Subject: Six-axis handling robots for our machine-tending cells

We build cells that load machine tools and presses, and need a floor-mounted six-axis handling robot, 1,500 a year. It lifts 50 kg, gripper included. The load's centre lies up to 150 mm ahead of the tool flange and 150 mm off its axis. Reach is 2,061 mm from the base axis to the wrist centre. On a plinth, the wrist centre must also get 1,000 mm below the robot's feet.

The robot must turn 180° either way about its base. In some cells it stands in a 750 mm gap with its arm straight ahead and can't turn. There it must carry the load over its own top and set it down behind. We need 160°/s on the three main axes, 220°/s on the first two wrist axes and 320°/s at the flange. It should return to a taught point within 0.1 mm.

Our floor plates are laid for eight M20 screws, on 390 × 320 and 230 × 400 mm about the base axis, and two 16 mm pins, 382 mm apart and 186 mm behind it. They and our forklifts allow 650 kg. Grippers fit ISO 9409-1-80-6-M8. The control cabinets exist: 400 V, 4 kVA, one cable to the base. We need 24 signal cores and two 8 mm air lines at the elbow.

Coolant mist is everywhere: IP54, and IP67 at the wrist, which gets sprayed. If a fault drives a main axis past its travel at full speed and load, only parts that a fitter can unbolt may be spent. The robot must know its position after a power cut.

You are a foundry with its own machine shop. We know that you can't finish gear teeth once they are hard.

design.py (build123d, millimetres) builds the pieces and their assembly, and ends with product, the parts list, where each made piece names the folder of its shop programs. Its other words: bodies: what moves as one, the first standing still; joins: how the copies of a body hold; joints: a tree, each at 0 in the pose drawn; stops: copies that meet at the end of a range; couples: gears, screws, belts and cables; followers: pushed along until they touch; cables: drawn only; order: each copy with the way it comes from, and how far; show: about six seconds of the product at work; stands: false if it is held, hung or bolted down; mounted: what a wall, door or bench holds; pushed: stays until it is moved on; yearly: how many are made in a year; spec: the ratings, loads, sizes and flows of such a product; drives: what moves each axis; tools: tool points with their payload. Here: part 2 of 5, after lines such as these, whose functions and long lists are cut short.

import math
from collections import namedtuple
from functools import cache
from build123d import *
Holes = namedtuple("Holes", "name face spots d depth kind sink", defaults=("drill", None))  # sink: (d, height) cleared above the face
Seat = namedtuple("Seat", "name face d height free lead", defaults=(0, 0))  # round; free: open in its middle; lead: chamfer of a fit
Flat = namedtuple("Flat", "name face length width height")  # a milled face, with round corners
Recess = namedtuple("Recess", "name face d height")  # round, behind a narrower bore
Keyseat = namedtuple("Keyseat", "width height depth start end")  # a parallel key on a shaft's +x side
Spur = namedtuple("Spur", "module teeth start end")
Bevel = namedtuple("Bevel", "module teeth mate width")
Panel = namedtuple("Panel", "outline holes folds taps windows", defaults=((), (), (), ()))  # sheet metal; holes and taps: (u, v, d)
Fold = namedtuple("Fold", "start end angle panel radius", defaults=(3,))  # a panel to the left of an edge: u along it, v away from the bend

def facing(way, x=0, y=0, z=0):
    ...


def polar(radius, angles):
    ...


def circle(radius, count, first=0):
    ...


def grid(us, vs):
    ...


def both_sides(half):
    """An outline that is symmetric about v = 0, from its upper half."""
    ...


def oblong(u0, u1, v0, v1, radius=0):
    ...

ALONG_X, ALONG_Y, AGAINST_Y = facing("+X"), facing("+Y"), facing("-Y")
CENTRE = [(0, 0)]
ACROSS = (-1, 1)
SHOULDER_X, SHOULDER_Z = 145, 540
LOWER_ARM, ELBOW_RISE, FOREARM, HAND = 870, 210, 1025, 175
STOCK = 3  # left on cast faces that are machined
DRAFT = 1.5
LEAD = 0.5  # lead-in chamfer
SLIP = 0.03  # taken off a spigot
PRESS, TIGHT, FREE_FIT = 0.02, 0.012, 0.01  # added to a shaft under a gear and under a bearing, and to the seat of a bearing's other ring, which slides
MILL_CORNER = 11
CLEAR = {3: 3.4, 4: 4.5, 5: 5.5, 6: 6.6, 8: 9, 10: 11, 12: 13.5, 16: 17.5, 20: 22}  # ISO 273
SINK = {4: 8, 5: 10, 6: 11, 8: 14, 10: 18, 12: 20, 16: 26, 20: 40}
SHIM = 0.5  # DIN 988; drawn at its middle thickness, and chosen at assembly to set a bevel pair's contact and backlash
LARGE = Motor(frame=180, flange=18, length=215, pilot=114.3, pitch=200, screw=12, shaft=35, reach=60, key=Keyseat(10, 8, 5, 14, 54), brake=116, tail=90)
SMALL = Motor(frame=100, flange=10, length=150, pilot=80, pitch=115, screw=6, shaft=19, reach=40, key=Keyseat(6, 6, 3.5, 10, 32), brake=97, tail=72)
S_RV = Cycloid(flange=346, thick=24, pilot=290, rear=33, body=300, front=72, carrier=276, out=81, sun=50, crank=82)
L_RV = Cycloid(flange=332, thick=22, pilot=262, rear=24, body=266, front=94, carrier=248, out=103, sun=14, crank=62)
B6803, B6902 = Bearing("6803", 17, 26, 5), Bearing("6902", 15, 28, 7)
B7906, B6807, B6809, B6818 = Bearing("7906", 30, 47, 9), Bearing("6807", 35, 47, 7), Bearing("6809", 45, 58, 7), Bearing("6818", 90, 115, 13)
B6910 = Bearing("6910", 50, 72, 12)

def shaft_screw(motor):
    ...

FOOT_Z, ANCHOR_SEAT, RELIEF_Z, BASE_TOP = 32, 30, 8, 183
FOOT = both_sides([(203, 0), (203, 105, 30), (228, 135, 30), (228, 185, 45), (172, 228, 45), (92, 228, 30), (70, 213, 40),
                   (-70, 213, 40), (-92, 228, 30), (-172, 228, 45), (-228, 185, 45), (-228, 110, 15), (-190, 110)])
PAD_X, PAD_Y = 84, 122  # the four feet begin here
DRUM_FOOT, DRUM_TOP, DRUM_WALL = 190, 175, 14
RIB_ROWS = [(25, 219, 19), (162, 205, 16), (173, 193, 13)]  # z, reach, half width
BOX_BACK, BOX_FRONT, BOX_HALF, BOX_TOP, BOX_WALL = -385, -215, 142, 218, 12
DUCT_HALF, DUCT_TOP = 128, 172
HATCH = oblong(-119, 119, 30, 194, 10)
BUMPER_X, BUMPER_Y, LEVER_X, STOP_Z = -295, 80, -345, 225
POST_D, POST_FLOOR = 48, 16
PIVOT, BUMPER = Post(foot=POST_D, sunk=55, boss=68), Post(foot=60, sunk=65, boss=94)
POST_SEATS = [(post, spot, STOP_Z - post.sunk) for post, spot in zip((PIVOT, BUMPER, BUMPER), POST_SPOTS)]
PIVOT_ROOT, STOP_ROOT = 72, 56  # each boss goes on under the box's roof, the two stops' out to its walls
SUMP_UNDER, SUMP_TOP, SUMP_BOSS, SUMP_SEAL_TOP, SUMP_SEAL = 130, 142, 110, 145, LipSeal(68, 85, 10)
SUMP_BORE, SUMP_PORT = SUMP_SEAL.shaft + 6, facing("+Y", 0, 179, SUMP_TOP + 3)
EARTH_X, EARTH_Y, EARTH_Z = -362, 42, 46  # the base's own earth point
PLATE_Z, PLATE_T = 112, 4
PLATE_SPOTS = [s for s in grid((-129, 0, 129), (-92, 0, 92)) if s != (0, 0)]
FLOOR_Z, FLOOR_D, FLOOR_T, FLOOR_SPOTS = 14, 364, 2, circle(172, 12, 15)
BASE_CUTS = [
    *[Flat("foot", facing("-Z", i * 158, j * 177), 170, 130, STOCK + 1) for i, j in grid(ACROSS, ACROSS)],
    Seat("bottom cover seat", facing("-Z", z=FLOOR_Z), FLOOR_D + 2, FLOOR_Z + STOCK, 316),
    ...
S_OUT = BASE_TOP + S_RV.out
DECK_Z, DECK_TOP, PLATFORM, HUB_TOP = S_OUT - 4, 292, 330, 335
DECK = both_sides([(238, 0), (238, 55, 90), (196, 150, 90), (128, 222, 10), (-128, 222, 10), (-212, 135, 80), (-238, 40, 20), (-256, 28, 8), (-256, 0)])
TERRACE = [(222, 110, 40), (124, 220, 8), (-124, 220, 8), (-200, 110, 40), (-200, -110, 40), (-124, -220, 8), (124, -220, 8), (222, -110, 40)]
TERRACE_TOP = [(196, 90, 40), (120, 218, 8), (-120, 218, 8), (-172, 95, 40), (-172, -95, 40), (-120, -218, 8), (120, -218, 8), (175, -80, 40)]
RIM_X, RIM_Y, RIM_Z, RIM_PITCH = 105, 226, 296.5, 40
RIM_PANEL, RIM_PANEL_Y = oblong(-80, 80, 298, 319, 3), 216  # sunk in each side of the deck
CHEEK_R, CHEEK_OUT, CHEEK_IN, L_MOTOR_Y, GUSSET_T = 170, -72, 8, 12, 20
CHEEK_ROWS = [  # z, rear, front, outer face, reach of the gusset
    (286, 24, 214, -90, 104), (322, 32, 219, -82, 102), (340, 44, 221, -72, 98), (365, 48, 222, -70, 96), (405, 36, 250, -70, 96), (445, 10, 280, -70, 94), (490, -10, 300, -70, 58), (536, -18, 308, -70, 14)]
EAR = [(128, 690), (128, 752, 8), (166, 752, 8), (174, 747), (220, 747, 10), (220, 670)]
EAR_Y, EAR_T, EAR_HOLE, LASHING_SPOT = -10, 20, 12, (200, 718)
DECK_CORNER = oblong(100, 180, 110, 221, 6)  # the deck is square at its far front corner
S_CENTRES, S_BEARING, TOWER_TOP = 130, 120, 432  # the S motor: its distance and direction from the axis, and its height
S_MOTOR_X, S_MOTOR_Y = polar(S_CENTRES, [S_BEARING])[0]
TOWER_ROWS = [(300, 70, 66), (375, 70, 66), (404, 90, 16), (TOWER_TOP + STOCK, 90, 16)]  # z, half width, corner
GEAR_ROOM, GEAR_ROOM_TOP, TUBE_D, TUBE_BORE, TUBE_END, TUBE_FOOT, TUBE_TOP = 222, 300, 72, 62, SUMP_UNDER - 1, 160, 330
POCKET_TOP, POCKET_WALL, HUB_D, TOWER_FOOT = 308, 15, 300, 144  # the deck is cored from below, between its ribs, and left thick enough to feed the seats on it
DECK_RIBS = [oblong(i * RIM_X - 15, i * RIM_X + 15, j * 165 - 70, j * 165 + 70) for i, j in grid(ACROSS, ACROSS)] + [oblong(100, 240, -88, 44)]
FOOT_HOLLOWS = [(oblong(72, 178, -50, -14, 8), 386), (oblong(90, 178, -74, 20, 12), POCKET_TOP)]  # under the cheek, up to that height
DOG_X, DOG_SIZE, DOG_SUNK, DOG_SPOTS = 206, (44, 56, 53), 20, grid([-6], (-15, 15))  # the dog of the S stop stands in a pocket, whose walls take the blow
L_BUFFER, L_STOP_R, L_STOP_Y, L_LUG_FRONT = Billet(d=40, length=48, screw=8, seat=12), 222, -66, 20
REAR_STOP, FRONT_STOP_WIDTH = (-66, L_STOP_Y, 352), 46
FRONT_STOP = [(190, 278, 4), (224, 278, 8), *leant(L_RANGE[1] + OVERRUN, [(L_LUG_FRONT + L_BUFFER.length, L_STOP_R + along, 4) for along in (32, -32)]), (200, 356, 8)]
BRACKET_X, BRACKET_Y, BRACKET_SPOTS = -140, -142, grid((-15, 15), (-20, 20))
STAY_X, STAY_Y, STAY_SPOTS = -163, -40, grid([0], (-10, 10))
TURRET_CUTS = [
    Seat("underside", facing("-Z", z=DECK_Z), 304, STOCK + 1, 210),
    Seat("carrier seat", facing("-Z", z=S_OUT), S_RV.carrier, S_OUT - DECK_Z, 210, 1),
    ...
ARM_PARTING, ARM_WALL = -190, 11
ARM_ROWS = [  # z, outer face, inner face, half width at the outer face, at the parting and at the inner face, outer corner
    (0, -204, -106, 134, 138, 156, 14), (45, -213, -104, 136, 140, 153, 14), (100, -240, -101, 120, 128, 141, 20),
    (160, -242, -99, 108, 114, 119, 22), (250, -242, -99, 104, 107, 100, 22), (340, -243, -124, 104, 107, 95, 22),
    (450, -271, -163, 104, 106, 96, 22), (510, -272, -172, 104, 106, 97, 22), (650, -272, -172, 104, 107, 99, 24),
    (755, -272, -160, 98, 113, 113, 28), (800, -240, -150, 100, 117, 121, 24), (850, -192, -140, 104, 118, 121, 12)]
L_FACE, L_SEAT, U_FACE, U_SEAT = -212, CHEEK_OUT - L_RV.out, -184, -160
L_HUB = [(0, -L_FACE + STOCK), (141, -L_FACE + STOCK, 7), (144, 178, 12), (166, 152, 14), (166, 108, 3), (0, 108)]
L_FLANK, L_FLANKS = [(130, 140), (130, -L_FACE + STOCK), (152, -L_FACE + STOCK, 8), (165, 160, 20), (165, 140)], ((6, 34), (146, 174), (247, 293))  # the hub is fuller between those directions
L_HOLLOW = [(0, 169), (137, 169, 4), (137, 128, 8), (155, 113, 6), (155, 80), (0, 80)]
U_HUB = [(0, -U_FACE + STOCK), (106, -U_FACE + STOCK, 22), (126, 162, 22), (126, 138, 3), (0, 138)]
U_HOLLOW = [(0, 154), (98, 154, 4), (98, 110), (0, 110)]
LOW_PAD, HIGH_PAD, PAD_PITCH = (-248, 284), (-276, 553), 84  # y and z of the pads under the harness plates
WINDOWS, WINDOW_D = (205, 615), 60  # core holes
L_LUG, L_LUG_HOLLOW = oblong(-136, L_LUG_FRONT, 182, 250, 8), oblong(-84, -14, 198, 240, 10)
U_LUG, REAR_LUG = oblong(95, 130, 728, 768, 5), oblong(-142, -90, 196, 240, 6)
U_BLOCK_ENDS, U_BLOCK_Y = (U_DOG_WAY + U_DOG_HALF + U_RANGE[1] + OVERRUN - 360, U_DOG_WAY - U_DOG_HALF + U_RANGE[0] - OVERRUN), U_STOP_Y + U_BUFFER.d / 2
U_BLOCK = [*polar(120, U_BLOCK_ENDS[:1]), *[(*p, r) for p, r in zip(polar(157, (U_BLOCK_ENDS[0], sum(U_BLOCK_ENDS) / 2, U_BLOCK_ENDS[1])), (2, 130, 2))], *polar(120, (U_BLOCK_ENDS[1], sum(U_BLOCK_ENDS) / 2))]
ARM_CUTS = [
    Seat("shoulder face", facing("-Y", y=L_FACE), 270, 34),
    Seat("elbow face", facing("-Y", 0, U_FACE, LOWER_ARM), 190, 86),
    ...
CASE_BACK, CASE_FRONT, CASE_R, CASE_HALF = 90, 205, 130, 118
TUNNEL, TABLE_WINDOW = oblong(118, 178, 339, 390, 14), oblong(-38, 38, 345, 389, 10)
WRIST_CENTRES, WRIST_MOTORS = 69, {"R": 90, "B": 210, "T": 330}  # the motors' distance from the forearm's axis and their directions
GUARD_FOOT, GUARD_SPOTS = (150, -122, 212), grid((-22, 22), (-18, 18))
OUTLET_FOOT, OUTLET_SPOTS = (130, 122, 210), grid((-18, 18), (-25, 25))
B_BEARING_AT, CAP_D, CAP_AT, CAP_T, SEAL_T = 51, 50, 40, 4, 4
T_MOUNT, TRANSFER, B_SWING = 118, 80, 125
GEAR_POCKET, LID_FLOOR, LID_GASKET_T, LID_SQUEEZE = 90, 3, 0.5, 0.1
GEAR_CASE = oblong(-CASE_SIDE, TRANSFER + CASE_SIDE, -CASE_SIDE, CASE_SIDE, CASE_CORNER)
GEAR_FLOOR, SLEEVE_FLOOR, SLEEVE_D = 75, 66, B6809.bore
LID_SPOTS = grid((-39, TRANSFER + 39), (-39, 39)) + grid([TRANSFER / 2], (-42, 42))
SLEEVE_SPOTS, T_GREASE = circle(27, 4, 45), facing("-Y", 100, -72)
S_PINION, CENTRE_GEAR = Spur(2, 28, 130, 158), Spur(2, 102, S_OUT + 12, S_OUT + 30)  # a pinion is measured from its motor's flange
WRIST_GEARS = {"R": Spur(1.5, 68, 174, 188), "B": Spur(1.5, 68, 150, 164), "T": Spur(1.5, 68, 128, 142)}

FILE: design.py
WRIST_PINIONS = {axis: Spur(g.module, round(2 * WRIST_CENTRES / g.module) - g.teeth, g.start - CASE_BACK - 1, g.end - CASE_BACK + 1) for axis, g in WRIST_GEARS.items()}
TRANSFER_GEAR = Spur(2, TRANSFER // 2, GEAR_FLOOR + 2, GEAR_FLOOR + 12)
B_PINION, B_BEVEL, T_BEVEL = Bevel(3, 17, 25, 12), Bevel(3, 25, 17, 12), Bevel(2.5, 16, 16, 9)
STUB, STUB_SCREW, STUB_TAP, WASHER_D, WASHER_T = 12, 5, 11, 15, 2  # the shaft end under each small gear; its screw is tightened to 5.5 N m
R_SEAT, R_HUB, R_HUB_END, R_INPUT_END, R_INPUT_LIP, R_INPUT_BORE, TUBE_SEAT = 60, 80, 202, 169, 2, 43, B6807.bore
T_FRONT, T_BACK, B_BEVEL_FRONT, B_BEVEL_BACK, B_SHANK, B_SHANK_END = 16, 29.5, 24, 43, 25, 89  # from the cones' apex
# The tube is pressed on the pinion's shank, up against the inner rings of its bearings. The fit holds 8 kN and 100 N m, and the bearings leave it no bending.
SHANK_PRESS = 0.03
SLEEVE_START, SLEEVE_END = 28, SLEEVE_FLOOR + 5
DRIVE_TUBE_D, DRIVE_TUBE_BORE, DRIVE_TUBE_START, DRIVE_SHAFT_D = 40, 24, 146, 20
DRIVE_TUBE_END = FOREARM - B_BEARING_AT - 2 * B7906.width
# Tube and shaft make 1780 and 1740 rpm at most. The shaft would whirl at 3450, so it needs no bearing between its ends.
TUBE_FLOAT = 2  # beside the tube's rear bearing, which slides as the warm forearm grows 0.2 more than the steel in it
TUBE_LAND, TUBE_SEAL_T, TUBE_SEAL_AT = 38, 7, R_INPUT_END + B6807.width + TUBE_FLOAT  # a lip seal runs on the tube, and one in the tube on the T gear's hub
T_HUB, SHAFT_BEARING_AT, PINION_NECK = 20, DRIVE_TUBE_START + SEAL_T + 2, 35
T_HUB_LEAD, NECK_LEAD = 2, 3  # hub and neck enter their seals against the lip, on cones to ISO 6194-1 that are so long and take as much off the diameter
# The shaft is located next to its bevel gear, by a bearing that is pressed into the B pinion and clamped on the shaft. Its rear bearing slides in the tube, and a wave spring ahead of
# the outer ring draws the shaft back with 110 N, four times its weight: that takes the play out of both bearings, and 0.6 either way in the long lengths changes it by 17 N.
SPRING_BORE, SPRING_D, SPRING_FREE, SPRING_FITTED, SPRING_SEAT, SPRING_NECK = 21, 25.5, 9, 5, (20, B6803.outer, 1), 19
SPRING_AT, SHAFT_SEAT = SHAFT_BEARING_AT + B6803.width, B6803.outer + 2 * FREE_FIT  # the pressed B gear closes that seat to a sliding fit
SPRING_FLOOR = SPRING_AT + SPRING_FITTED + SPRING_SEAT[2]
SLEEVE_SEAL_AT, KEY_HOLE, KEY_HOLE_TURN = 56, 10, 11  # the O-ring round each bearing sleeve; the holes in the transfer gears through which its screws are driven
CENTRE_GEAR_SPOTS, PINION_SINK = circle(57, 6), 9


def stub_key(start):
    return Keyseat(4, 4, 2.5, start, start + 10)  # DIN 6885 A 4x4x10


def flat_key(start):
    return Keyseat(6, 4, 2.2, start, start + 14)  # DIN 6885-3 6x4x14


def journal(bearing):
    return (bearing.bore + TIGHT) / 2


def housing(bearing):
    return (bearing.outer + FREE_FIT) / 2


def tip(gear):
    return gear.module * (gear.teeth + 2) / 2


def cone_angle(gear):
    return math.atan2(gear.teeth, gear.mate)


def cone_distance(gear):
    return gear.module * math.hypot(gear.teeth, gear.mate) / 2


def on_cone(gear, back, height):
    """(radius, z) of a point of the teeth: so far back from their large end, so many modules above the pitch cone. The apex is the origin."""
    along, angle = cone_distance(gear) - back, cone_angle(gear)
    rise = height * gear.module * along / cone_distance(gear)
    return along * math.sin(angle) + rise * math.cos(angle), rise * math.sin(angle) - along * math.cos(angle)


def bevel_rim(gear, front, back):
    """A blank's outline from its back face over the tips of the teeth to its front face."""
    heel, toe, angle = on_cone(gear, 0, -1.7), on_cone(gear, gear.width, 1), cone_angle(gear)
    return [(heel[0], -back, -LEAD), heel, on_cone(gear, 0, 1), toe, (toe[0] - (front + toe[1]) / math.tan(angle), -front)]


def pinion_outline(gear, motor, hub, sunk=0, bearing=None):
    """With a bearing, that stands next to the teeth, against their ends."""
    bore, screw = motor.shaft / 2 + 0.005, shaft_screw(motor)
    head = [(SINK[screw] / 2, gear.end), (SINK[screw] / 2, gear.end - sunk), (CLEAR[screw] / 2, gear.end - sunk)] if sunk else [(CLEAR[screw] / 2, gear.end)]
    neck = [(hub / 2, gear.start - bearing.width - 2), (journal(bearing), gear.start - bearing.width), (journal(bearing), gear.start)] if bearing else [(hub / 2, gear.start)]
    return [(bore, 5, -LEAD), (hub / 2, 5, -LEAD), *neck, (tip(gear), gear.start, -2 if bearing else -LEAD), (tip(gear), gear.end, -LEAD), *head,
            (CLEAR[screw] / 2, motor.reach), (bore, motor.reach)]


def gear_outline(gear, bore, hub=0, hub_end=0, lead=0):
    """A spur gear with its hub on the side of hub_end; with a lead, the hub ends in a cone."""
    near, far = (gear.start, gear.end) if hub_end > gear.end or not hub else (gear.end, gear.start)
    end = [(hub / 2, hub_end - lead), ((hub - lead) / 2, hub_end)] if lead else [(hub / 2, hub_end, -0.3)]
    boss_ = [(hub / 2, far), *end] if hub else []
    return [(bore / 2, near, -LEAD), (tip(gear), near, -LEAD), (tip(gear), far, -LEAD), *boss_, (bore / 2, hub_end or far, -LEAD)]


S_PINION_OUTLINE = pinion_outline(S_PINION, LARGE, 49, PINION_SINK, B6910)  # the bearing takes the teeth's force off the motor's shaft
WRIST_PINION_OUTLINES = {axis: pinion_outline(gear, SMALL, 30) for axis, gear in WRIST_PINIONS.items()}
WRIST_GEAR_OUTLINES = {"R": gear_outline(WRIST_GEARS["R"], R_SEAT, R_HUB, R_HUB_END), "B": gear_outline(WRIST_GEARS["B"], TUBE_SEAT, 39, R_INPUT_END),
                       "T": gear_outline(WRIST_GEARS["T"], STUB, T_HUB, SHAFT_BEARING_AT, T_HUB_LEAD)}
# The R gear is pressed on, which alone holds 150 N m against a peak of 24. Its key, the highest that the hollow shaft's wall takes, would bear that with 16 MPa.
WRIST_KEYS = {"R": Keyseat(8, 7, 4, 176, 201), "B": flat_key(153), "T": stub_key(132)}
WRIST_SEATS = {"R": R_SEAT, "B": TUBE_SEAT, "T": STUB}
TRANSFER_OUTLINE = gear_outline(TRANSFER_GEAR, STUB, 19, SLEEVE_END)
TRANSFER_CUTS = [Holes("key holes", facing("+Z", z=TRANSFER_GEAR.end), circle(math.hypot(*SLEEVE_SPOTS[0]), 4, KEY_HOLE_TURN), KEY_HOLE, TRANSFER_GEAR.end - TRANSFER_GEAR.start)]
CENTRE_GEAR_OUTLINE = [(45, CENTRE_GEAR.start, -LEAD), (tip(CENTRE_GEAR), CENTRE_GEAR.start, -LEAD), (tip(CENTRE_GEAR), CENTRE_GEAR.end, -LEAD), (49, CENTRE_GEAR.end),
                       (49, GEAR_ROOM_TOP), (journal(B6818), GEAR_ROOM_TOP), (journal(B6818), GEAR_ROOM_TOP + B6818.width, -LEAD), (39, GEAR_ROOM_TOP + B6818.width, -LEAD),
                       (39, CENTRE_GEAR.start + 7), (45, CENTRE_GEAR.start + 7)]
CENTRE_GEAR_CUTS = [Holes("screw holes", facing("+Z", z=CENTRE_GEAR.end - 7), CENTRE_GEAR_SPOTS, CLEAR[6], CENTRE_GEAR.end - 7 - CENTRE_GEAR.start, sink=(SINK[6], 7))]
T_BEVEL_OUTLINE = [(STUB / 2, SHIM - T_BACK, -LEAD), (13, SHIM - T_BACK, -0.3), (13, -25), *bevel_rim(T_BEVEL, T_FRONT, 25), (STUB / 2, -T_FRONT, -0.3)]
B_BEVEL_OUTLINE = [(STUB / 2, SHIM - B_BEVEL_BACK, -LEAD), (14, SHIM - B_BEVEL_BACK, -LEAD), (14, -34), *bevel_rim(B_BEVEL, B_BEVEL_FRONT, 34), (STUB / 2, -B_BEVEL_FRONT, -0.3)]
PINION_SEAT, PINION_RELIEF = B6902.outer - TIGHT, 25
B_PINION_OUTLINE = [(9, -B_SHANK_END, -LEAD), ((B_SHANK + SHANK_PRESS) / 2, -B_SHANK_END, -LEAD), ((B_SHANK + SHANK_PRESS) / 2, DRIVE_TUBE_END - FOREARM + LEAD),
                    (journal(B7906), DRIVE_TUBE_END - FOREARM + LEAD, -LEAD), (journal(B7906), -B_BEARING_AT), ((PINION_NECK - NECK_LEAD) / 2, -B_BEARING_AT),
                    (PINION_NECK / 2, NECK_LEAD - B_BEARING_AT), (PINION_NECK / 2, -43), *bevel_rim(B_PINION, T_BACK, 43), (PINION_SEAT / 2, -T_BACK, -0.3), (PINION_SEAT / 2, -T_BACK - B6902.width), (PINION_RELIEF / 2, -T_BACK - B6902.width),
                    (PINION_RELIEF / 2, -T_BACK - B6902.width - 2), (9, -T_BACK - B6902.width - 2)]
B_PINION_KEY = flat_key(3 - B_SHANK_END)
TUBE_SOCKET, TUBE_LAND_SPAN = FOREARM - B_SHANK_END - 2, (R_INPUT_END + B6807.width, TUBE_SEAL_AT + TUBE_SEAL_T + 3)  # where the shank's bore ends; the hardened and ground land
DRIVE_TUBE = [(SHAFT_SEAT / 2, DRIVE_TUBE_START, -0.3), (journal(B6807), DRIVE_TUBE_START, -LEAD), (journal(B6807), TUBE_LAND_SPAN[0]), (TUBE_LAND / 2, TUBE_LAND_SPAN[0], -1),
              (TUBE_LAND / 2, TUBE_LAND_SPAN[1]), (DRIVE_TUBE_D / 2, TUBE_LAND_SPAN[1], -LEAD), (DRIVE_TUBE_D / 2, DRIVE_TUBE_END - 2, -1), (17.5, DRIVE_TUBE_END - 2),
              (17.5, DRIVE_TUBE_END, -0.3), (B_SHANK / 2, DRIVE_TUBE_END, -LEAD), (B_SHANK / 2, TUBE_SOCKET), (DRIVE_TUBE_BORE / 2, TUBE_SOCKET), (DRIVE_TUBE_BORE / 2, SPRING_FLOOR),
              (SHAFT_SEAT / 2, SPRING_FLOOR)]
TUBE_CLIP, R_CLIP = (33, 1.6, WRIST_GEARS["B"].start), (57, 2.15, WRIST_GEARS["R"].start)  # DIN 471 grooves: diameter, width, end
SHAFT_START, SHAFT_END = WRIST_GEARS["T"].start + LEAD, FOREARM - T_FRONT - LEAD
DRIVE_SHAFT = [(0, SHAFT_START), ((STUB + PRESS) / 2, SHAFT_START, -LEAD), ((STUB + PRESS) / 2, SHAFT_BEARING_AT), (journal(B6803), SHAFT_BEARING_AT, -0.3), (journal(B6803), SPRING_AT),
               (SPRING_NECK / 2, SPRING_AT), (SPRING_NECK / 2, SPRING_FLOOR + 2), (DRIVE_SHAFT_D / 2, SPRING_FLOOR + 2), (DRIVE_SHAFT_D / 2, TUBE_SOCKET, -0.3), (8.5, TUBE_SOCKET),
               (8.5, FOREARM - T_BACK - B6902.width), ((B6902.bore - FREE_FIT) / 2, FOREARM - T_BACK - B6902.width), ((B6902.bore - FREE_FIT) / 2, FOREARM - T_BACK - 0.2, -0.3),
               ((STUB + PRESS) / 2, FOREARM - T_BACK - 0.2), ((STUB + PRESS) / 2, SHAFT_END, -LEAD), (0, SHAFT_END)]
DRIVE_SHAFT_KEYS = [WRIST_KEYS["T"], stub_key(FOREARM - T_BACK + 1.5)]
CROSS_START, CROSS_END = T_FRONT + LEAD, TRANSFER_GEAR.end - LEAD
CROSS_SHAFT = [(0, CROSS_START), ((STUB + PRESS) / 2, CROSS_START, -LEAD), ((STUB + PRESS) / 2, T_BACK), (journal(B6902), T_BACK, -0.3), (journal(B6902), SLEEVE_END, -0.3),
               ((STUB + PRESS) / 2, SLEEVE_END), ((STUB + PRESS) / 2, CROSS_END, -LEAD), (0, CROSS_END)]
CROSS_SHAFT_KEYS = [stub_key(T_BACK - 11.5), stub_key(SLEEVE_END + 3)]
# The inner sleeve lies open in the fork's gap and is the B seal's land, so both are of hardened stainless steel, and ground.
SLEEVE = [(housing(B6902), SLEEVE_START, -LEAD), ((SLEEVE_D - FREE_FIT) / 2, SLEEVE_START, -1), ((SLEEVE_D - FREE_FIT) / 2, SLEEVE_FLOOR), (31.5, SLEEVE_FLOOR, -0.3), (31.5, SLEEVE_END, -0.3),
          (housing(B6902), SLEEVE_END, -0.3), (housing(B6902), SLEEVE_END - B6902.width), (12, SLEEVE_END - B6902.width), (12, T_BACK + B6902.width), (housing(B6902), T_BACK + B6902.width)]
SLEEVE_CUTS = [Holes("screw holes", facing("+Z", z=SLEEVE_END), SLEEVE_SPOTS, CLEAR[4], SLEEVE_END - SLEEVE_FLOOR)]
CABLE_TUBE = [(TUBE_BORE / 2, TUBE_END, -LEAD), (SUMP_SEAL.shaft / 2 - 1.2, TUBE_END), (SUMP_SEAL.shaft / 2, TUBE_END + 4), (SUMP_SEAL.shaft / 2, TUBE_FOOT),
              ((TUBE_D - 0.06) / 2, TUBE_FOOT, -LEAD), ((TUBE_D - 0.06) / 2, TUBE_TOP - 0.2, -1), (TUBE_BORE / 2, TUBE_TOP - 0.2, -1)]
TUBE_SEALS = (TUBE_FOOT + 7, TUBE_TOP - 7)


def billet_outline(billet):
    hole, sink = CLEAR[billet.screw] / 2, SINK[billet.screw] / 2
    return [(hole, 0), (billet.d / 2, 0, -LEAD), (billet.d / 2, billet.length, -1), (sink, billet.length), (sink, billet.seat), (hole, billet.seat)]


def end_holes(start, end):
    return [Holes("end screw", facing(way, z=z), CENTRE, STUB_SCREW, STUB_TAP, "tap") for way, z in (("-Z", start), ("+Z", end))]


# ---------------------------------------------------------------- stops and rim blocks
POCKET_CORNER, BLOCK_CORNER = MILL_CORNER + 1, 3
DOG_CUTS = [Holes("screw holes", facing("+Z", z=DOG_SIZE[2] - 13), DOG_SPOTS, CLEAR[12], DOG_SIZE[2] - 13, sink=(SINK[12], 13))]
# The lever swings aside, so that S reaches 180 both ways. It bears the drive's peak torque, 22 kN at the dog, with 100 MPa. Full speed, reach and load bring 3.2 kJ (643 kg m2 with
# the rotor and gears). The sleeve is then flattened, at a swing of 26, and the lever yields where it lies on the post, 50 x 25, and bends 27 degrees more before the dog would pass:
# that takes up 2.8 kJ, and friction and the sleeve 1.1 more. Lever and sleeve are then renewed. The dog has 140 kN at most, the pivot 100 and the post 230. That gives 270 MPa
# in the post's neck and 390 at the lip of its seat, whose ductile iron beds in by 0.05 at most.
LEVER = both_sides([(190, 0), (190, 9.8, 6), (-36, 40.5, 32), (-36, 0)])
LEVER_T, LEVER_EYE, LEVER_SWING = 25, POST_D + 0.5, 22
POST_HEAD, POST_NECK, POST_TOP, POST_GRIP, POST_SLEEVE = 56, LEVER_T + 0.6, 33, 75, 60  # the grip is the length that the screw clamps


def post_outline(post, outside):
    foot, seat = (post.foot - SLIP) / 2, POST_GRIP - post.sunk
    return [(CLEAR[12] / 2, -post.sunk), (foot, -post.sunk, -LEAD), *outside, (SINK[12] / 2, POST_TOP), (SINK[12] / 2, seat), (CLEAR[12] / 2, seat)]


PIVOT_POST = post_outline(PIVOT, [((PIVOT.foot - SLIP) / 2, POST_NECK), (POST_HEAD / 2, POST_NECK, -LEAD), (POST_HEAD / 2, POST_TOP, -1)])
STOP_POST = post_outline(BUMPER, [((BUMPER.foot - SLIP) / 2, 0, -LEAD), (POST_D / 2, 0, 2), (POST_D / 2, POST_TOP, -1.5)])
STOP_SLEEVE = [(POST_D / 2 - 0.3, 0, -2), (POST_SLEEVE / 2, 0), (POST_SLEEVE / 2, POST_TOP - 3), (POST_D / 2 - 0.3, POST_TOP - 3)]  # stretched on its post
RIM_BLOCK = (28, 68, 8)
RIM_BLOCK_CUTS = [Holes("user holes", facing("+Z", z=RIM_BLOCK[2]), grid([0], (-RIM_PITCH / 2, RIM_PITCH / 2)), CLEAR[12], RIM_BLOCK[2]),
                  Holes("screw hole", facing("+Z", z=RIM_BLOCK[2] - 5), CENTRE, CLEAR[5], RIM_BLOCK[2] - 5, sink=(SINK[5], 5))]

# ---------------------------------------------------------------- sheet metal
SHEET, STRAP_T, BEND_R = 3, 2, 3
HARNESS_D, LINER_D, LINER_LENGTH, STRAP_W, STRAP_PITCH = 46, 50, 104, 36, 72
GROMMET_BORE, GROMMET_FOOT, GROMMET_LIP = 54, TUBE_TOP - 14, 4  # one lines each mouth of the S tube
GROMMET = [(GROMMET_BORE / 2, GROMMET_FOOT, 2), (TUBE_BORE / 2 + 0.2, GROMMET_FOOT, -1), (TUBE_BORE / 2 + 0.2, HUB_TOP), (TUBE_D / 2, HUB_TOP), (TUBE_D / 2, HUB_TOP + GROMMET_LIP, 2),
           (GROMMET_BORE / 2, HUB_TOP + GROMMET_LIP, 3)]
PLATE_HALF, JOGGLE, JOGGLE_FLAT = 84, 35, 18
JOGGLE_RUN = JOGGLE_FLAT * math.cos(math.radians(JOGGLE)) + (2 * BEND_R + SHEET) * math.sin(math.radians(JOGGLE))
TIE_HOLE = 5  # for the user's cable ties
STRIP, LOW_CLAMP, HIGH_CLAMP = 18, 200, 470  # half the plates' screwed strip; the clamps' heights on the lower arm


def drilled(spots, d, u=0, v=0):
    return [(u + a, v + b, d) for a, b in spots]


def strap_holes(u, v, turn=0):
    return drilled(polar(STRAP_PITCH / 2, (turn, turn + 180)), CLEAR[5], u, v)


def wing(way, length, holes=(), folds=()):
    """A harness plate's raised part, beyond a joggle on that side of its strip."""
    width, end = 2 * PLATE_HALF, 0 if folds else 8
    top = Panel([(0, 0), (width, 0), (width, length, end), (0, length, end)], holes, folds)
    ramp = Panel(oblong(0, width, 0, JOGGLE_FLAT), folds=[Fold((0, JOGGLE_FLAT), (width, JOGGLE_FLAT), -JOGGLE, top)])
    return Fold((-way * PLATE_HALF, way * STRIP), (way * PLATE_HALF, way * STRIP), JOGGLE, ramp)


PLATE_HOLES = drilled(grid((-PAD_PITCH / 2, PAD_PITCH / 2), [0]), CLEAR[6])
LIP = Fold((0, 124), (2 * PLATE_HALF, 124), -25, Panel([(0, 0), (2 * PLATE_HALF, 0), (2 * PLATE_HALF, 16, 5), (0, 16, 5)]))
LOW_PLATE = Panel([(-PLATE_HALF, -STRIP), (PLATE_HALF, -STRIP), (PLATE_HALF, STRIP, 8), (-PLATE_HALF, STRIP, 8)], PLATE_HOLES,
                  [wing(-1, 124, strap_holes(PLATE_HALF, LOW_PAD[1] - STRIP - JOGGLE_RUN - LOW_CLAMP) + drilled(grid((-60, 60), [108]), TIE_HOLE, PLATE_HALF), [LIP])])
HIGH_PLATE = Panel(oblong(-PLATE_HALF, PLATE_HALF, -STRIP, STRIP), PLATE_HOLES,
                   [wing(-1, 68, strap_holes(PLATE_HALF, HIGH_PAD[1] - STRIP - JOGGLE_RUN - HIGH_CLAMP) + drilled(grid([24], (14, 44)), TIE_HOLE)), wing(1, 60)])
STRAP_ARCH, STRAP_FOOT, STRAP_BEND = LINER_D / 2, 15, 2
STRAP_LEG = LINER_D - 0.4 - STRAP_ARCH - STRAP_T - STRAP_BEND  # the strap pinches its liner
STRAP_HOLE = (STRAP_W / 2, STRAP_PITCH / 2 - LINER_D / 2 - STRAP_T - STRAP_BEND, CLEAR[5])
FAR_FOOT = Panel([(0, 0), (STRAP_W, 0), (STRAP_W, STRAP_FOOT, 5), (0, STRAP_FOOT, 5)], [STRAP_HOLE])
FAR_LEG = Panel(oblong(0, STRAP_W, 0, STRAP_LEG), folds=[Fold((0, STRAP_LEG), (STRAP_W, STRAP_LEG), 90, FAR_FOOT, STRAP_BEND)])
NEAR_LEG = Panel(oblong(0, STRAP_W, 0, STRAP_LEG), folds=[Fold((0, STRAP_LEG), (STRAP_W, STRAP_LEG), -180, FAR_LEG, STRAP_ARCH)])
STRAP = Panel([(0, -STRAP_FOOT, 5), (STRAP_W, -STRAP_FOOT, 5), (STRAP_W, 0), (0, 0)], [(STRAP_HOLE[0], -STRAP_HOLE[1], CLEAR[5])], [Fold((0, 0), (STRAP_W, 0), 90, NEAR_LEG, STRAP_BEND)])
# the turret's bracket carries the harness out past the lower arm; its stay holds the loop that comes out of the S tube
BRACKET_REACH, BRACKET_CLAMP, BRACKET_TILT = 160, (52, 48), 18
BRACKET_WALL = Panel([(0, 0), (86, 0), (86, 2), (124, 2, 6), (124, 34, 6), (86, 38, 6), (72, 94, 8), (22, 96, 8), (0, 24, 10)],
                     strap_holes(*BRACKET_CLAMP, 90 - BRACKET_TILT) + drilled(grid((16, 78, 112), [18]), TIE_HOLE))
BRACKET = Panel([(-40, -BRACKET_REACH), (46, -BRACKET_REACH), (46, -60, 20), (26, -34, 10), (26, 31, 6), (-26, 31, 6), (-40, -20, 20)], drilled(BRACKET_SPOTS, CLEAR[6]),
                [Fold((46, -BRACKET_REACH), (-40, -BRACKET_REACH), 90, BRACKET_WALL)])
STAY_REACH, STAY_CLAMP, STAY_TILT = 26, (-22, 116), 30
# The stay's front corner is cut square to the harness, so that both edges which the harness crosses lie under the clamp's liner
STAY_WALL = Panel([(0, 0), (32, 0), (32, 110, 10), (0, 165, 6), (-56, 165, 6), (-56, 100, 10), (-14, 66, 10), (0, 40, 20)], strap_holes(*STAY_CLAMP, 90 + STAY_TILT))
STAY = Panel([(-16, -20, 5), (16, -20, 5), (16, STAY_REACH), (-16, STAY_REACH)], drilled(STAY_SPOTS, CLEAR[6]), [Fold((-16, STAY_REACH), (16, STAY_REACH), 90, STAY_WALL)])
# the elbow's guard carries the harness on one leg, and is of thicker plate than the other brackets: u runs along the U axis, v up its slanted front
GUARD_AT, GUARD_SLANT, GUARD_OUT = (222, 22), 57.5, -346
GUARD_T, GUARD_BEND = 5, 5
GUARD_LEFT, GUARD_RIGHT = GUARD_OUT + GUARD_T + GUARD_BEND, GUARD_FOOT[1] - GUARD_T - GUARD_BEND
GUARD_FRONT = Plane((GUARD_AT[0], 0, GUARD_AT[1]), x_dir=(0, 1, 0), z_dir=(math.sin(math.radians(GUARD_SLANT)), 0, -math.cos(math.radians(GUARD_SLANT)))).offset(-GUARD_T)
GUARD_FOOT_HOLES = [(p.Y - 120, -p.Z - GUARD_BEND, CLEAR[6]) for p in (GUARD_FRONT.to_local_coords(Vector(GUARD_FOOT[0] + u, 0, GUARD_FOOT[2] + v)) for u, v in GUARD_SPOTS)]
GUARD_CLAMP, GUARD_TILT = (52, 47), -24
GUARD_SIDE = Panel([(0, 0), (168, 0), (168, 5), (212, 8, 6), (156, 94, 6), (112, 62, 10), (84, 90, 10), (40, 90, 6), (0, 32, 8)],
                   strap_holes(*GUARD_CLAMP, 90 + GUARD_TILT) + drilled(grid((112, 140), [20]), TIE_HOLE))
GUARD_LEG = Panel([(0, 0), (62, 0), (62, 56, 20), (100, 126, 20), (100, 194, 10), (18, 194, 10), (0, 76, 20)], [(62 - u, v, d) for u, v, d in GUARD_FOOT_HOLES])
GUARD_LIP = Panel([(0, 0), (146, 0), (146, 44, 4), (0, 20, 4)])

GUARD = Panel([(GUARD_LEFT, 0), (-296, 0, 6), (-296, 108), (-288, 108), (-288, 102), (-142, 102), (-142, 108), (GUARD_RIGHT, 120), (GUARD_RIGHT, 182), (-150, 184, 8), (-182, 216, 8), (-312, 216, 8),
               (GUARD_LEFT, 168)], drilled([(-272, 204), (-155, 134)], TIE_HOLE),
              folds=[Fold((-142, 102), (-288, 102), -35, GUARD_LIP, GUARD_BEND), Fold((GUARD_LEFT, 0), (GUARD_LEFT, 168), -90, GUARD_SIDE, GUARD_BEND),
                     Fold((GUARD_RIGHT, 182), (GUARD_RIGHT, 120), -90, GUARD_LEG, GUARD_BEND)])
# the outlet plate shields the U motor and carries the user's air and wiring; v runs down
AIR_D, USER_D, USER_SPOTS = 14.5, 30, grid((-15.5, 15.5), (-15.5, 15.5))
OUTLET_EDGE, OUTLET_AIR, OUTLET_USER = 30, [(34, 46), (68, 46)], (116, 44)
OUTLET_WALL = Panel([(0, 0), (146, 0), (146, 75, 8), (0, 75, 8)], [*drilled(OUTLET_AIR, AIR_D), (*OUTLET_USER, USER_D)], taps=drilled(USER_SPOTS, 3, *OUTLET_USER))
OUTLET = Panel([(OUTLET_EDGE, -126), (OUTLET_EDGE, 20), (OUTLET_EDGE, 30, 4), (52, 50, 20), (66, 120, 120), (44, 180, 120), (0, 230, 30), (-50, 234, 8), (-46, 120, 30), (-34, -126, 10)],
               drilled(OUTLET_SPOTS, CLEAR[6]), [Fold((OUTLET_EDGE, 20), (OUTLET_EDGE, -126), 90, OUTLET_WALL)])
# the connector plate, seen from behind with v running down
MAIN_AT, MAIN_SPOTS, MAIN_WINDOW = (-25, 12), grid((-28, 28), (-43, 43)), (40, 74)
AIR_AT, USER_AT, BLANK_AT, EARTH_AT = [(-84, -28), (-84, 6), (-84, 40)], (85, 56), (78, -58), (-34, 72)
BLANK_SPOTS, BOARD_AT, BOARD_SPOTS = grid((-16, 16), (-16, 16)), (66, -2), grid((-34, 34), (-19, 19))
BOARD_IN, BOARD_SPARE, BOARD_OUT = (-20, 12), (-20, -10), (20, 12)  # the sockets of the battery, of the next one while it is changed, and of the encoders
BOARD_SIZE, STANDOFF, BATTERY_AT, BATTERY_SPOTS = (76, 46, 1.6), 14, (-64, -58), grid((-42, 42), [0])
# the saddle holds the harness behind the main connector, so that the twist of S doesn't reach its pins
TRUNK_D, SADDLE_AT, SADDLE_SPOTS = 42, (MAIN_AT[0] + LINER_D / 2, MAIN_AT[1]), grid([17], (-18, 18))
SADDLE_LEG = Panel([(0, 0), (64, 0), (64, 30, 20), (77, 70, 20), (77, 124, 6), (-13, 124, 6), (-13, 70, 20), (0, 30, 20)], strap_holes(32, 104))
SADDLE = Panel([(6, -32), (26, -32, 5), (26, 32, 5), (6, 32)], drilled(SADDLE_SPOTS, CLEAR[5]), [Fold((6, -32), (6, 32), 90, SADDLE_LEG)])
CONNECTOR_PLATE = Panel(oblong(-138, 138, -102, 102, 5),
                        [*drilled(PLATE_SPOTS, CLEAR[6]), *drilled(SADDLE_SPOTS, CLEAR[5], *SADDLE_AT), *drilled(AIR_AT, AIR_D), (*USER_AT, USER_D), (*BLANK_AT, 24)],
                        taps=[*drilled(MAIN_SPOTS, 4, *MAIN_AT), *drilled(USER_SPOTS, 3, *USER_AT), *drilled(BLANK_SPOTS, 4, *BLANK_AT), *drilled(BOARD_SPOTS, 3, *BOARD_AT),
                              *drilled(BATTERY_SPOTS, 4, *BATTERY_AT), (*EARTH_AT, 4)],
                        windows=[oblong(MAIN_AT[0] - MAIN_WINDOW[0] / 2, MAIN_AT[0] + MAIN_WINDOW[0] / 2, MAIN_AT[1] - MAIN_WINDOW[1] / 2, MAIN_AT[1] + MAIN_WINDOW[1] / 2, 3)])
GASKET = Panel(CONNECTOR_PLATE.outline, drilled(PLATE_SPOTS, CLEAR[6]), windows=[[(u, v - PLATE_Z, r) for u, v, r in HATCH]])
BLANK = Panel(oblong(-22, 22, -22, 22, 4), drilled(BLANK_SPOTS, CLEAR[4]))
FLOOR = Panel(oblong(-FLOOR_D / 2, FLOOR_D / 2, -FLOOR_D / 2, FLOOR_D / 2, FLOOR_D / 2), drilled(FLOOR_SPOTS, CLEAR[6]))
FLOOR_GASKET, BLANK_GASKET = Panel(FLOOR.outline, [*FLOOR.holes, (0, 0, FLOOR_D - 38)]), Panel(BLANK.outline, [*BLANK.holes, (0, 0, 24)])
STOP_LEVER, LEVER_CUTS = Panel(LEVER, []), [Seat("eye", facing("+Z", z=-LEAD), LEVER_EYE, LEVER_T + LEAD)]
POCKET_R = GEAR_POCKET / 2
LID_WINDOW = both_sides([(TRANSFER + POCKET_R, POCKET_R, POCKET_R - 1), (TRANSFER / 2 + 18, POCKET_R, 6), (TRANSFER / 2, POCKET_R - 12, 4), (TRANSFER / 2 - 18, POCKET_R, 6), (-POCKET_R, POCKET_R, POCKET_R - 1)])
LID_GASKET = Panel(GEAR_CASE, drilled(LID_SPOTS, CLEAR[5]), windows=[LID_WINDOW])


# ---------------------------------------------------------------- modelling helpers
def corners(points):
    """Each corner of an outline: one point if sharp, two if chamfered, three along its arc if round."""
    result = []
    for before, here, after in zip(points[-1:] + points[:-1], points, points[1:] + points[:1]):
        at, size = Vector(*here[:2]), here[2] if len(here) > 2 else 0
        back, on = (Vector(*before[:2]) - at).normalized(), (Vector(*after[:2]) - at).normalized()
        half = math.radians(back.get_angle(on)) / 2
        if size > 0:
            run = size / math.tan(half)
            result.append([at + back * run, at + (back + on).normalized() * (size / math.sin(half) - size), at + on * run])
        else:
            result.append([at - back * size, at - on * size] if size else [at])
    return result


def outline(points):
    sides, around = [], corners(points)
    for corner, following in zip(around, around[1:] + around[:1]):
        if len(corner) > 1:
            sides.append(Edge.make_three_point_arc(*corner) if len(corner) == 3 else Edge.make_line(*corner))
        if (following[0] - corner[-1]).length > 1e-6:
            sides.append(Edge.make_line(corner[-1], following[0]))
    face = Face(Wire(sides))
    return face if face.normal_at().Z > 0 else -face


def turned(points, on=Plane.XY):
    """An outline of (radius, height), revolved about the plane's z."""
    return on * Solid.revolve(Plane.XZ * outline(points), 360, Axis.Z)


def prism(points, on, height):
    return on * Solid.extrude(outline(points), (0, 0, height))


def rod(d, start, end, on=Plane.XY, spot=(0, 0)):
    return on * Solid.make_cylinder(d / 2, abs(end - start), Plane((*spot, min(start, end))))


def ring(inner, outer, start, end, on=Plane.XY):
    return turned(oblong(inner / 2, outer / 2, start, end), on)


def inset(points, by):
    """An anticlockwise outline, moved inward."""
    result = []
    for before, here, after in zip(points[-1:] + points[:-1], points, points[1:] + points[:1]):
        at, size = Vector(*here[:2]), here[2] if len(here) > 2 else 0
        a, b = (at - Vector(*before[:2])).normalized(), (Vector(*after[:2]) - at).normalized()
        moved = at + Vector(-a.Y - b.Y, a.X + b.X) * (by / (1 + a.dot(b)))
        result.append((moved.X, moved.Y, size and size - math.copysign(1, a.cross(b).Z) * by))
    return result


def lofted(sections, ruled=False):
    """A solid through outlines, each on its plane."""
    return Solid.make_loft([on * outline(points).outer_wire() for on, points in sections], ruled)


def drafted(points, on, height, angle=DRAFT):
    """An anticlockwise outline that narrows away from its plane."""
    return lofted([(on, points), (on.offset(height), inset(points, abs(height) * math.tan(math.radians(angle))))], ruled=True)


def boss(d, start, end, on=Plane.XY, angle=3):
    return turned([(0, start), (d / 2 + abs(end - start) * math.tan(math.radians(angle)), start), (d / 2, end), (0, end)], on)


def flowing(rows, count):
    """Rows at even steps, on curves that pass through the given rows and never overshoot them."""
    steps = [b[0] - a[0] for a, b in zip(rows, rows[1:])]
    rates = [[(v - u) / h for u, v in zip(a, b)] for a, b, h in zip(rows, rows[1:], steps)]
    slopes = [rates[0], *([2 * p * q / (p + q) if p * q > 0 else 0 for p, q in zip(a, b)] for a, b in zip(rates, rates[1:])), rates[-1]]
    result = []
    for i in range(count):
        at = rows[0][0] + sum(steps) * i / (count - 1)
        k = max(n for n in range(len(steps)) if rows[n][0] <= at)
        t, h = (at - rows[k][0]) / steps[k], steps[k]
        result.append([(1 + 2 * t) * (1 - t) ** 2 * a + t * (1 - t) ** 2 * h * p + t * t * (3 - 2 * t) * b + t * t * (t - 1) * h * q
                       for a, b, p, q in zip(rows[k], rows[k + 1], slopes[k], slopes[k + 1])])
    return result


def cutters(cut):
    """The solids that a machined feature takes away."""
    if isinstance(cut, Flat):
        return [prism(oblong(-cut.length / 2, cut.length / 2, -cut.width / 2, cut.width / 2, MILL_CORNER), cut.face, cut.height)]
    if isinstance(cut, Recess):
        return [rod(cut.d, 0, cut.height, cut.face)]
    if isinstance(cut, Seat):
        r = cut.d / 2
        rim = [(r, cut.height - cut.lead), (r + cut.lead, cut.height)] if cut.lead else [(r, cut.height)]
        return [turned([(0, 0), (r, 0), *rim[cut.height == cut.lead:], (0, cut.height)], cut.face)]
    top = [(cut.sink[0] / 2, 0), (cut.sink[0] / 2, cut.sink[1]), (0, cut.sink[1])] if cut.sink else [(cut.d / 2, 0.5), (0, 0.5)]
    point = 0.3 * cut.d if cut.kind == "dimple" else 0
    hole = turned([(0, -cut.depth - point), (cut.d / 2, -cut.depth), *([(cut.d / 2, 0)] if cut.sink else []), *top])
    return [cut.face * Pos(*spot) * hole for spot in cut.spots]


def remove(*solids):
    add(list(solids), mode=Mode.SUBTRACT)


def blend(solids, radius):
    """Adds them, with a fillet where they meet what is there."""
    add(solids)
    fillet(edges(Select.NEW), radius)


def machine(cuts):
    """Faces and seats one after another, then all holes."""
    for cut in cuts:
        if not isinstance(cut, Holes):
            remove(*cutters(cut))
    remove(*[solid for cut in cuts if isinstance(cut, Holes) for solid in cutters(cut)])


# ---------------------------------------------------------------- castings: each is a skin less a room, then machined
@cache
def base_skin():
    level = facing("+Z", z=RELIEF_Z)
    with BuildPart() as skin:
        add(turned([(0, RELIEF_Z), (DRUM_FOOT + 2, RELIEF_Z), (DRUM_TOP, BASE_TOP + STOCK), (0, BASE_TOP + STOCK)]))
        rib = lofted([(facing("+Z", z=z), oblong(160, r, -half, half, 6)) for z, r, half in RIB_ROWS], ruled=True)
        blend([Rot(0, 0, 45 + 90 * k) * rib for k in range(4)], 3)
        foot = drafted(FOOT, level, FOOT_Z - RELIEF_Z, 3)
        add(foot.fillet(4, foot.faces().sort_by(Axis.Z)[-1].edges()))
        for i, j in grid(ACROSS, ACROSS):
            corner = oblong(*sorted((i * PAD_X, i * 250)), *sorted((j * PAD_Y, j * 250)), 12)
            add(drafted(FOOT, level, -RELIEF_Z - STOCK, 3) & drafted(corner, level, -RELIEF_Z - STOCK, 10))
        add(turned([(0, FOOT_Z - 2), (DRUM_FOOT + 8, FOOT_Z - 2), (DRUM_FOOT + 7.5, FOOT_Z + 0.5), (DRUM_FOOT, FOOT_Z + 2, 7), (DRUM_FOOT - 3, FOOT_Z + 14), (0, FOOT_Z + 14)]))
        box = drafted(oblong(BOX_BACK - 2 * STOCK, BOX_FRONT + 4, -BOX_HALF, BOX_HALF), level, BOX_TOP - RELIEF_Z, 1)
        box = box.fillet(14, [e for e in box.edges() if e.center().X > BOX_FRONT - 5 and e.length > 200 and abs(e.center().Y) > 100])
        add(box.fillet(4, [e for e in box.faces().sort_by(Axis.Z)[-1].edges() if e.center().X > BOX_BACK + 5]))
        add(drafted(oblong(BOX_FRONT - 20, -110, -DUCT_HALF, DUCT_HALF, 8), level, DUCT_TOP - RELIEF_Z))
        blend([boss(post.boss, BOX_TOP - 6, STOP_Z + STOCK, facing("+Z", *spot)) for post, spot, _ in POST_SEATS], 5)
        remove(*[boss(post.foot - 4 * STOCK, STOP_Z + 2 * STOCK, floor + STOCK, facing("+Z", *spot), 2) for post, spot, floor in POST_SEATS])
    return skin.part


@cache
def base_room():
    neck, bore = SUMP_BORE / 2 - STOCK, S_RV.pilot / 2 - STOCK
    with BuildPart() as room:
        add(prism(oblong(-BOX_HALF + BOX_WALL + 3, BOX_HALF - BOX_WALL - 3, RELIEF_Z + BOX_WALL, BOX_TOP - BOX_WALL - 6, 10), facing("+X", BOX_BACK + 20), BOX_FRONT - BOX_BACK - 20 - BOX_WALL))
        add(prism(oblong(-DUCT_HALF + BOX_WALL + 6, DUCT_HALF - BOX_WALL - 6, FOOT_Z + 6, DUCT_TOP - 20, 10), facing("+X", BOX_FRONT - 30), 140))
        remove(rod(2 * DRUM_TOP, SUMP_UNDER, BASE_TOP))
        add(turned([(0, -30), (163, -30), (163, FLOOR_Z + 20, 4), (DRUM_FOOT - DRUM_WALL - 1, FLOOR_Z + 32, 8), (DRUM_TOP - DRUM_WALL + 5, SUMP_UNDER, 8), (neck, SUMP_UNDER),
                    (neck, SUMP_SEAL_TOP + STOCK), (SUMP_BOSS / 2, SUMP_SEAL_TOP + STOCK), (SUMP_BOSS / 2 + 3, SUMP_TOP, 3), (bore, SUMP_TOP, 4), (bore, BASE_TOP + 30), (0, BASE_TOP + 30)]))
        add(prism(HATCH, facing("+X", BOX_BACK - 30), 60))
        under = STOP_Z - PIVOT.sunk - POST_FLOOR
        remove(boss(PIVOT_ROOT, BOX_TOP, under, facing("+Z", LEVER_X)))
        remove(drafted(oblong(LEVER_X + 10, BUMPER_X, -BUMPER_Y, BUMPER_Y), facing("+Z", z=BOX_TOP), under - BOX_TOP, 3))  # a web ties the three bosses together
        for side in ACROSS:
            root = oblong(BUMPER_X - STOP_ROOT, BUMPER_X + STOP_ROOT, *sorted((side * (BUMPER_Y - STOP_ROOT), side * (BOX_HALF + 30))), 46)
            remove(drafted(root, facing("+Z", z=BOX_TOP), STOP_Z - BUMPER.sunk - POST_FLOOR - BOX_TOP, 10))
        remove(prism(oblong(EARTH_Y - 11, EARTH_Y + 11, RELIEF_Z, EARTH_Z + 11, 5), facing("+X", EARTH_X - STOCK), 22))
    return room.part


def make_base():
    with BuildPart() as base:
        add(base_skin())
        remove(base_room())
        machine(BASE_CUTS)
    return base.part


def cheek_section(z, rear, front, outer, reach):
    inner = CHEEK_IN - 4
    return facing("+Z", z=z), [(rear, outer, 12), (front, outer, 10), (front - reach / 12, reach, 9), (front - reach / 12 - GUSSET_T, reach, 4),
                               (front - GUSSET_T - 10, inner, 4), (rear, inner, 12)]


@cache
def turret_skin():
    shoulder = facing("+Y", SHOULDER_X, 0, SHOULDER_Z)
    tower = facing("+Z", S_MOTOR_X, S_MOTOR_Y)
    with BuildPart() as skin:
        add(prism(DECK, facing("+Z", z=DECK_Z), DECK_TOP - DECK_Z))
        fillet(skin.faces().sort_by(Axis.Z)[-1].edges(), 5)
        corner = prism(DECK_CORNER, facing("+Z", z=DECK_Z), DECK_TOP - DECK_Z)
        add(corner.fillet(4, corner.faces().sort_by(Axis.Z)[-1].edges()))
        terrace = lofted([(facing("+Z", z=DECK_TOP - 6), TERRACE), (facing("+Z", z=PLATFORM), TERRACE_TOP)], ruled=True)
        add(terrace.fillet(6, terrace.faces().sort_by(Axis.Z)[-1].edges()))
        add(turned([(0, DECK_Z - STOCK), (HUB_D / 2, DECK_Z - STOCK), (HUB_D / 2, PLATFORM - 4), (140, HUB_TOP, 4), (0, HUB_TOP)]))
        add([prism(oblong(i * RIM_X - 15, i * RIM_X + 15, DECK_Z + 1, PLATFORM + 2, 4), facing("-Y", y=y), 35) for i in ACROSS for y in (RIM_Y + STOCK, 35 - RIM_Y - STOCK)])
        remove(*[Rot(0, 0, turn) * drafted(RIM_PANEL, facing("-Y", y=-RIM_PANEL_Y), 8, -25) for turn in (0, 180)])
        # the cheek, its gusset and its ear
        add(lofted([cheek_section(*row) for row in flowing(CHEEK_ROWS, 16)]))
        blend(turned([(0, CHEEK_OUT), (CHEEK_R, CHEEK_OUT, 2), (CHEEK_R, CHEEK_IN, 18), (0, CHEEK_IN)], shoulder), 3)
        add(rod(L_RV.flange, CHEEK_OUT - STOCK, CHEEK_OUT + 5, shoulder))
        blend(prism(oblong(-92, 92, -92, 92, 14), shoulder.offset(CHEEK_IN - 4), 8 + STOCK), 6)
        add(prism(EAR, facing("-Y", y=EAR_Y), EAR_T))
        # the S motor's tower
        blend(lofted([(tower.offset(z), oblong(-half, half, -half, half, corner)) for z, half, corner in TOWER_ROWS], ruled=True), 3)
        # seats of the stops and brackets
        add(prism(oblong(-28, 28, -38, 38, 8), facing("+Z", DOG_X, 0, DECK_Z - STOCK), 10))
        blend(prism(oblong(-25, 25, -30, 30, 8), facing("+Z", BRACKET_X, BRACKET_Y, DECK_TOP - 4), HUB_TOP + STOCK - DECK_TOP + 4), 6)
        blend(prism(oblong(-12, 12, -22, 22, 6), facing("+Z", STAY_X, STAY_Y, PLATFORM - 16), HUB_TOP + STOCK - PLATFORM + 16), 6)
        blend(boss(L_BUFFER.d + 6, PLATFORM, REAR_STOP[2] + STOCK, facing("+Z", *REAR_STOP[:2])), 6)
        stop = prism(FRONT_STOP, facing("-Y", y=L_STOP_Y + FRONT_STOP_WIDTH / 2), FRONT_STOP_WIDTH)
        add(stop.fillet(3, stop.faces().filter_by(Axis.Y).edges()))
    return skin.part


@cache
def turret_room():
    shoulder, tower = facing("+Y", SHOULDER_X, 0, SHOULDER_Z), facing("+Z", S_MOTOR_X, S_MOTOR_Y)
    floor = CHEEK_OUT + L_RV.rear + 2
    with BuildPart() as room:
        add(lofted([(facing("+Z", z=DECK_Z - 20), inset(TERRACE, POCKET_WALL - 8)), (facing("+Z", z=POCKET_TOP), inset(TERRACE_TOP, POCKET_WALL - 8))], ruled=True))
        add(prism(oblong(-300, 300, POCKET_WALL + 7 - RIM_Y, RIM_Y - POCKET_WALL - 7), Plane.XY, HUB_TOP), mode=Mode.INTERSECT)
        remove(rod(HUB_D + 6, 0, HUB_TOP), rod(TOWER_FOOT, 0, HUB_TOP, tower))
        remove(*[prism(rib, Plane.XY, HUB_TOP) for rib in DECK_RIBS])
        add([prism(hollow, facing("+Z", z=S_OUT + 20), top - S_OUT - 20) for hollow, top in FOOT_HOLLOWS])
        add(turned([(0, DECK_Z - 20), (GEAR_ROOM / 2, DECK_Z - 20), (GEAR_ROOM / 2, GEAR_ROOM_TOP - 1, 3), (TUBE_BORE / 2, GEAR_ROOM_TOP - 1), (TUBE_BORE / 2, HUB_TOP + 20), (0, HUB_TOP + 20)]))
        add(turned([(0, S_OUT + 7), (33, S_OUT + 7, 3), (33, GEAR_ROOM_TOP + 22, 10), (54, PLATFORM + 14, 10), (54, TOWER_TOP - 26, 6), (47, TOWER_TOP - 18), (47, TOWER_TOP + 20), (0, TOWER_TOP + 20)], tower))
        add(turned([(0, CHEEK_OUT - 20), (L_RV.pilot / 2 - STOCK, CHEEK_OUT - 20), (L_RV.pilot / 2 - STOCK, floor - STOCK), (122, floor - STOCK), (122, CHEEK_IN - 24, 10),
                    (LARGE.pilot / 2 - STOCK, CHEEK_IN - 24), (LARGE.pilot / 2 - STOCK, CHEEK_IN + 30), (0, CHEEK_IN + 30)], shoulder))
    return room.part


def make_turret():
    with BuildPart() as turret:
        add(turret_skin())
        remove(turret_room())
        machine(TURRET_CUTS)
    return turret.part


def arm_section(z, outer, inner, half_out, half_mid, half_in, corner, wall=0):
    """The lower arm across z: between its hubs it is widest at its parting, and crowned a little on both sides. Its room is widest there too, which keeps the side walls even."""
    mid = min(max(ARM_PARTING, outer + 26), inner - 18)
    half = [(half_out, outer, corner), (half_mid, mid), (half_in, inner, 14)]
    if wall:
        flank = half_in + (half_mid - half_in) * wall / (inner - mid)
        half = [(half_out - wall, outer + wall, 12), (half_mid - wall, min(mid, inner - wall - 16)), (flank - wall - 1, inner - wall, 6)]
    return facing("+Z", z=z), half + [(-u, v, *r) for u, v, *r in half[::-1]]


@cache
def lower_arm_skin():
    elbow = facing("-Y", z=LOWER_ARM)
    with BuildPart() as skin:
        add(lofted([arm_section(*row) for row in flowing(ARM_ROWS, 35)]))
        blend(prism(L_LUG, facing("-Y", y=-46), 62), 3)
        add(turned(L_HUB, AGAINST_Y))
        add([turned(L_FLANK, AGAINST_Y) & prism([(0, 0), *polar(240, ends)], AGAINST_Y, 240) for ends in L_FLANKS])
        add(turned(U_HUB, elbow))
        remove(boss(260, 250, STOCK - L_FACE, AGAINST_Y, DRAFT), boss(180, 280, STOCK - U_FACE, elbow, DRAFT))
        blend([drafted(oblong(-62, 62, -20, 20, 8), facing("-Y", 0, y + 14, z), 14 + STOCK, 5) for y, z in (LOW_PAD, HIGH_PAD)], 6)
        blend(prism(U_LUG, facing("-Y", y=-152), 34), 3)
        add(prism(U_BLOCK, facing("-Y", 0, U_BLOCK_Y, LOWER_ARM), 60))
        add(prism(REAR_LUG, facing("-Y", y=-192), 30))
    return skin.part


@cache
def lower_arm_room():
    elbow = facing("-Y", z=LOWER_ARM)
    with BuildPart() as room:
        add(lofted([arm_section(*row, wall=ARM_WALL) for row in flowing(ARM_ROWS, 35)[4:32]]))
        remove(turned([(0, 260), (150, 260), (150, 135), (170, 120), (170, 80), (0, 80)], AGAINST_Y))
        remove(turned([(0, 290), (112, 290), (112, 150), (130, 140), (130, 110), (0, 110)], elbow))
        add([rod(WINDOW_D, 215, 300, facing("-Y", z=z)) for z in WINDOWS])
        add(prism(L_LUG_HOLLOW, facing("-Y", y=-62), 64))
        add(turned(L_HOLLOW, AGAINST_Y))
        add(turned(U_HOLLOW, elbow))
    return room.part


def make_lower_arm():
    with BuildPart() as arm:
        add(lower_arm_skin())
        remove(lower_arm_room())
        machine(ARM_CUTS)
    return arm.part


def table_hollow():
    return prism(TUNNEL, facing("-Y", y=100), 200), prism(TABLE_WINDOW, facing("+X", 150), 60)
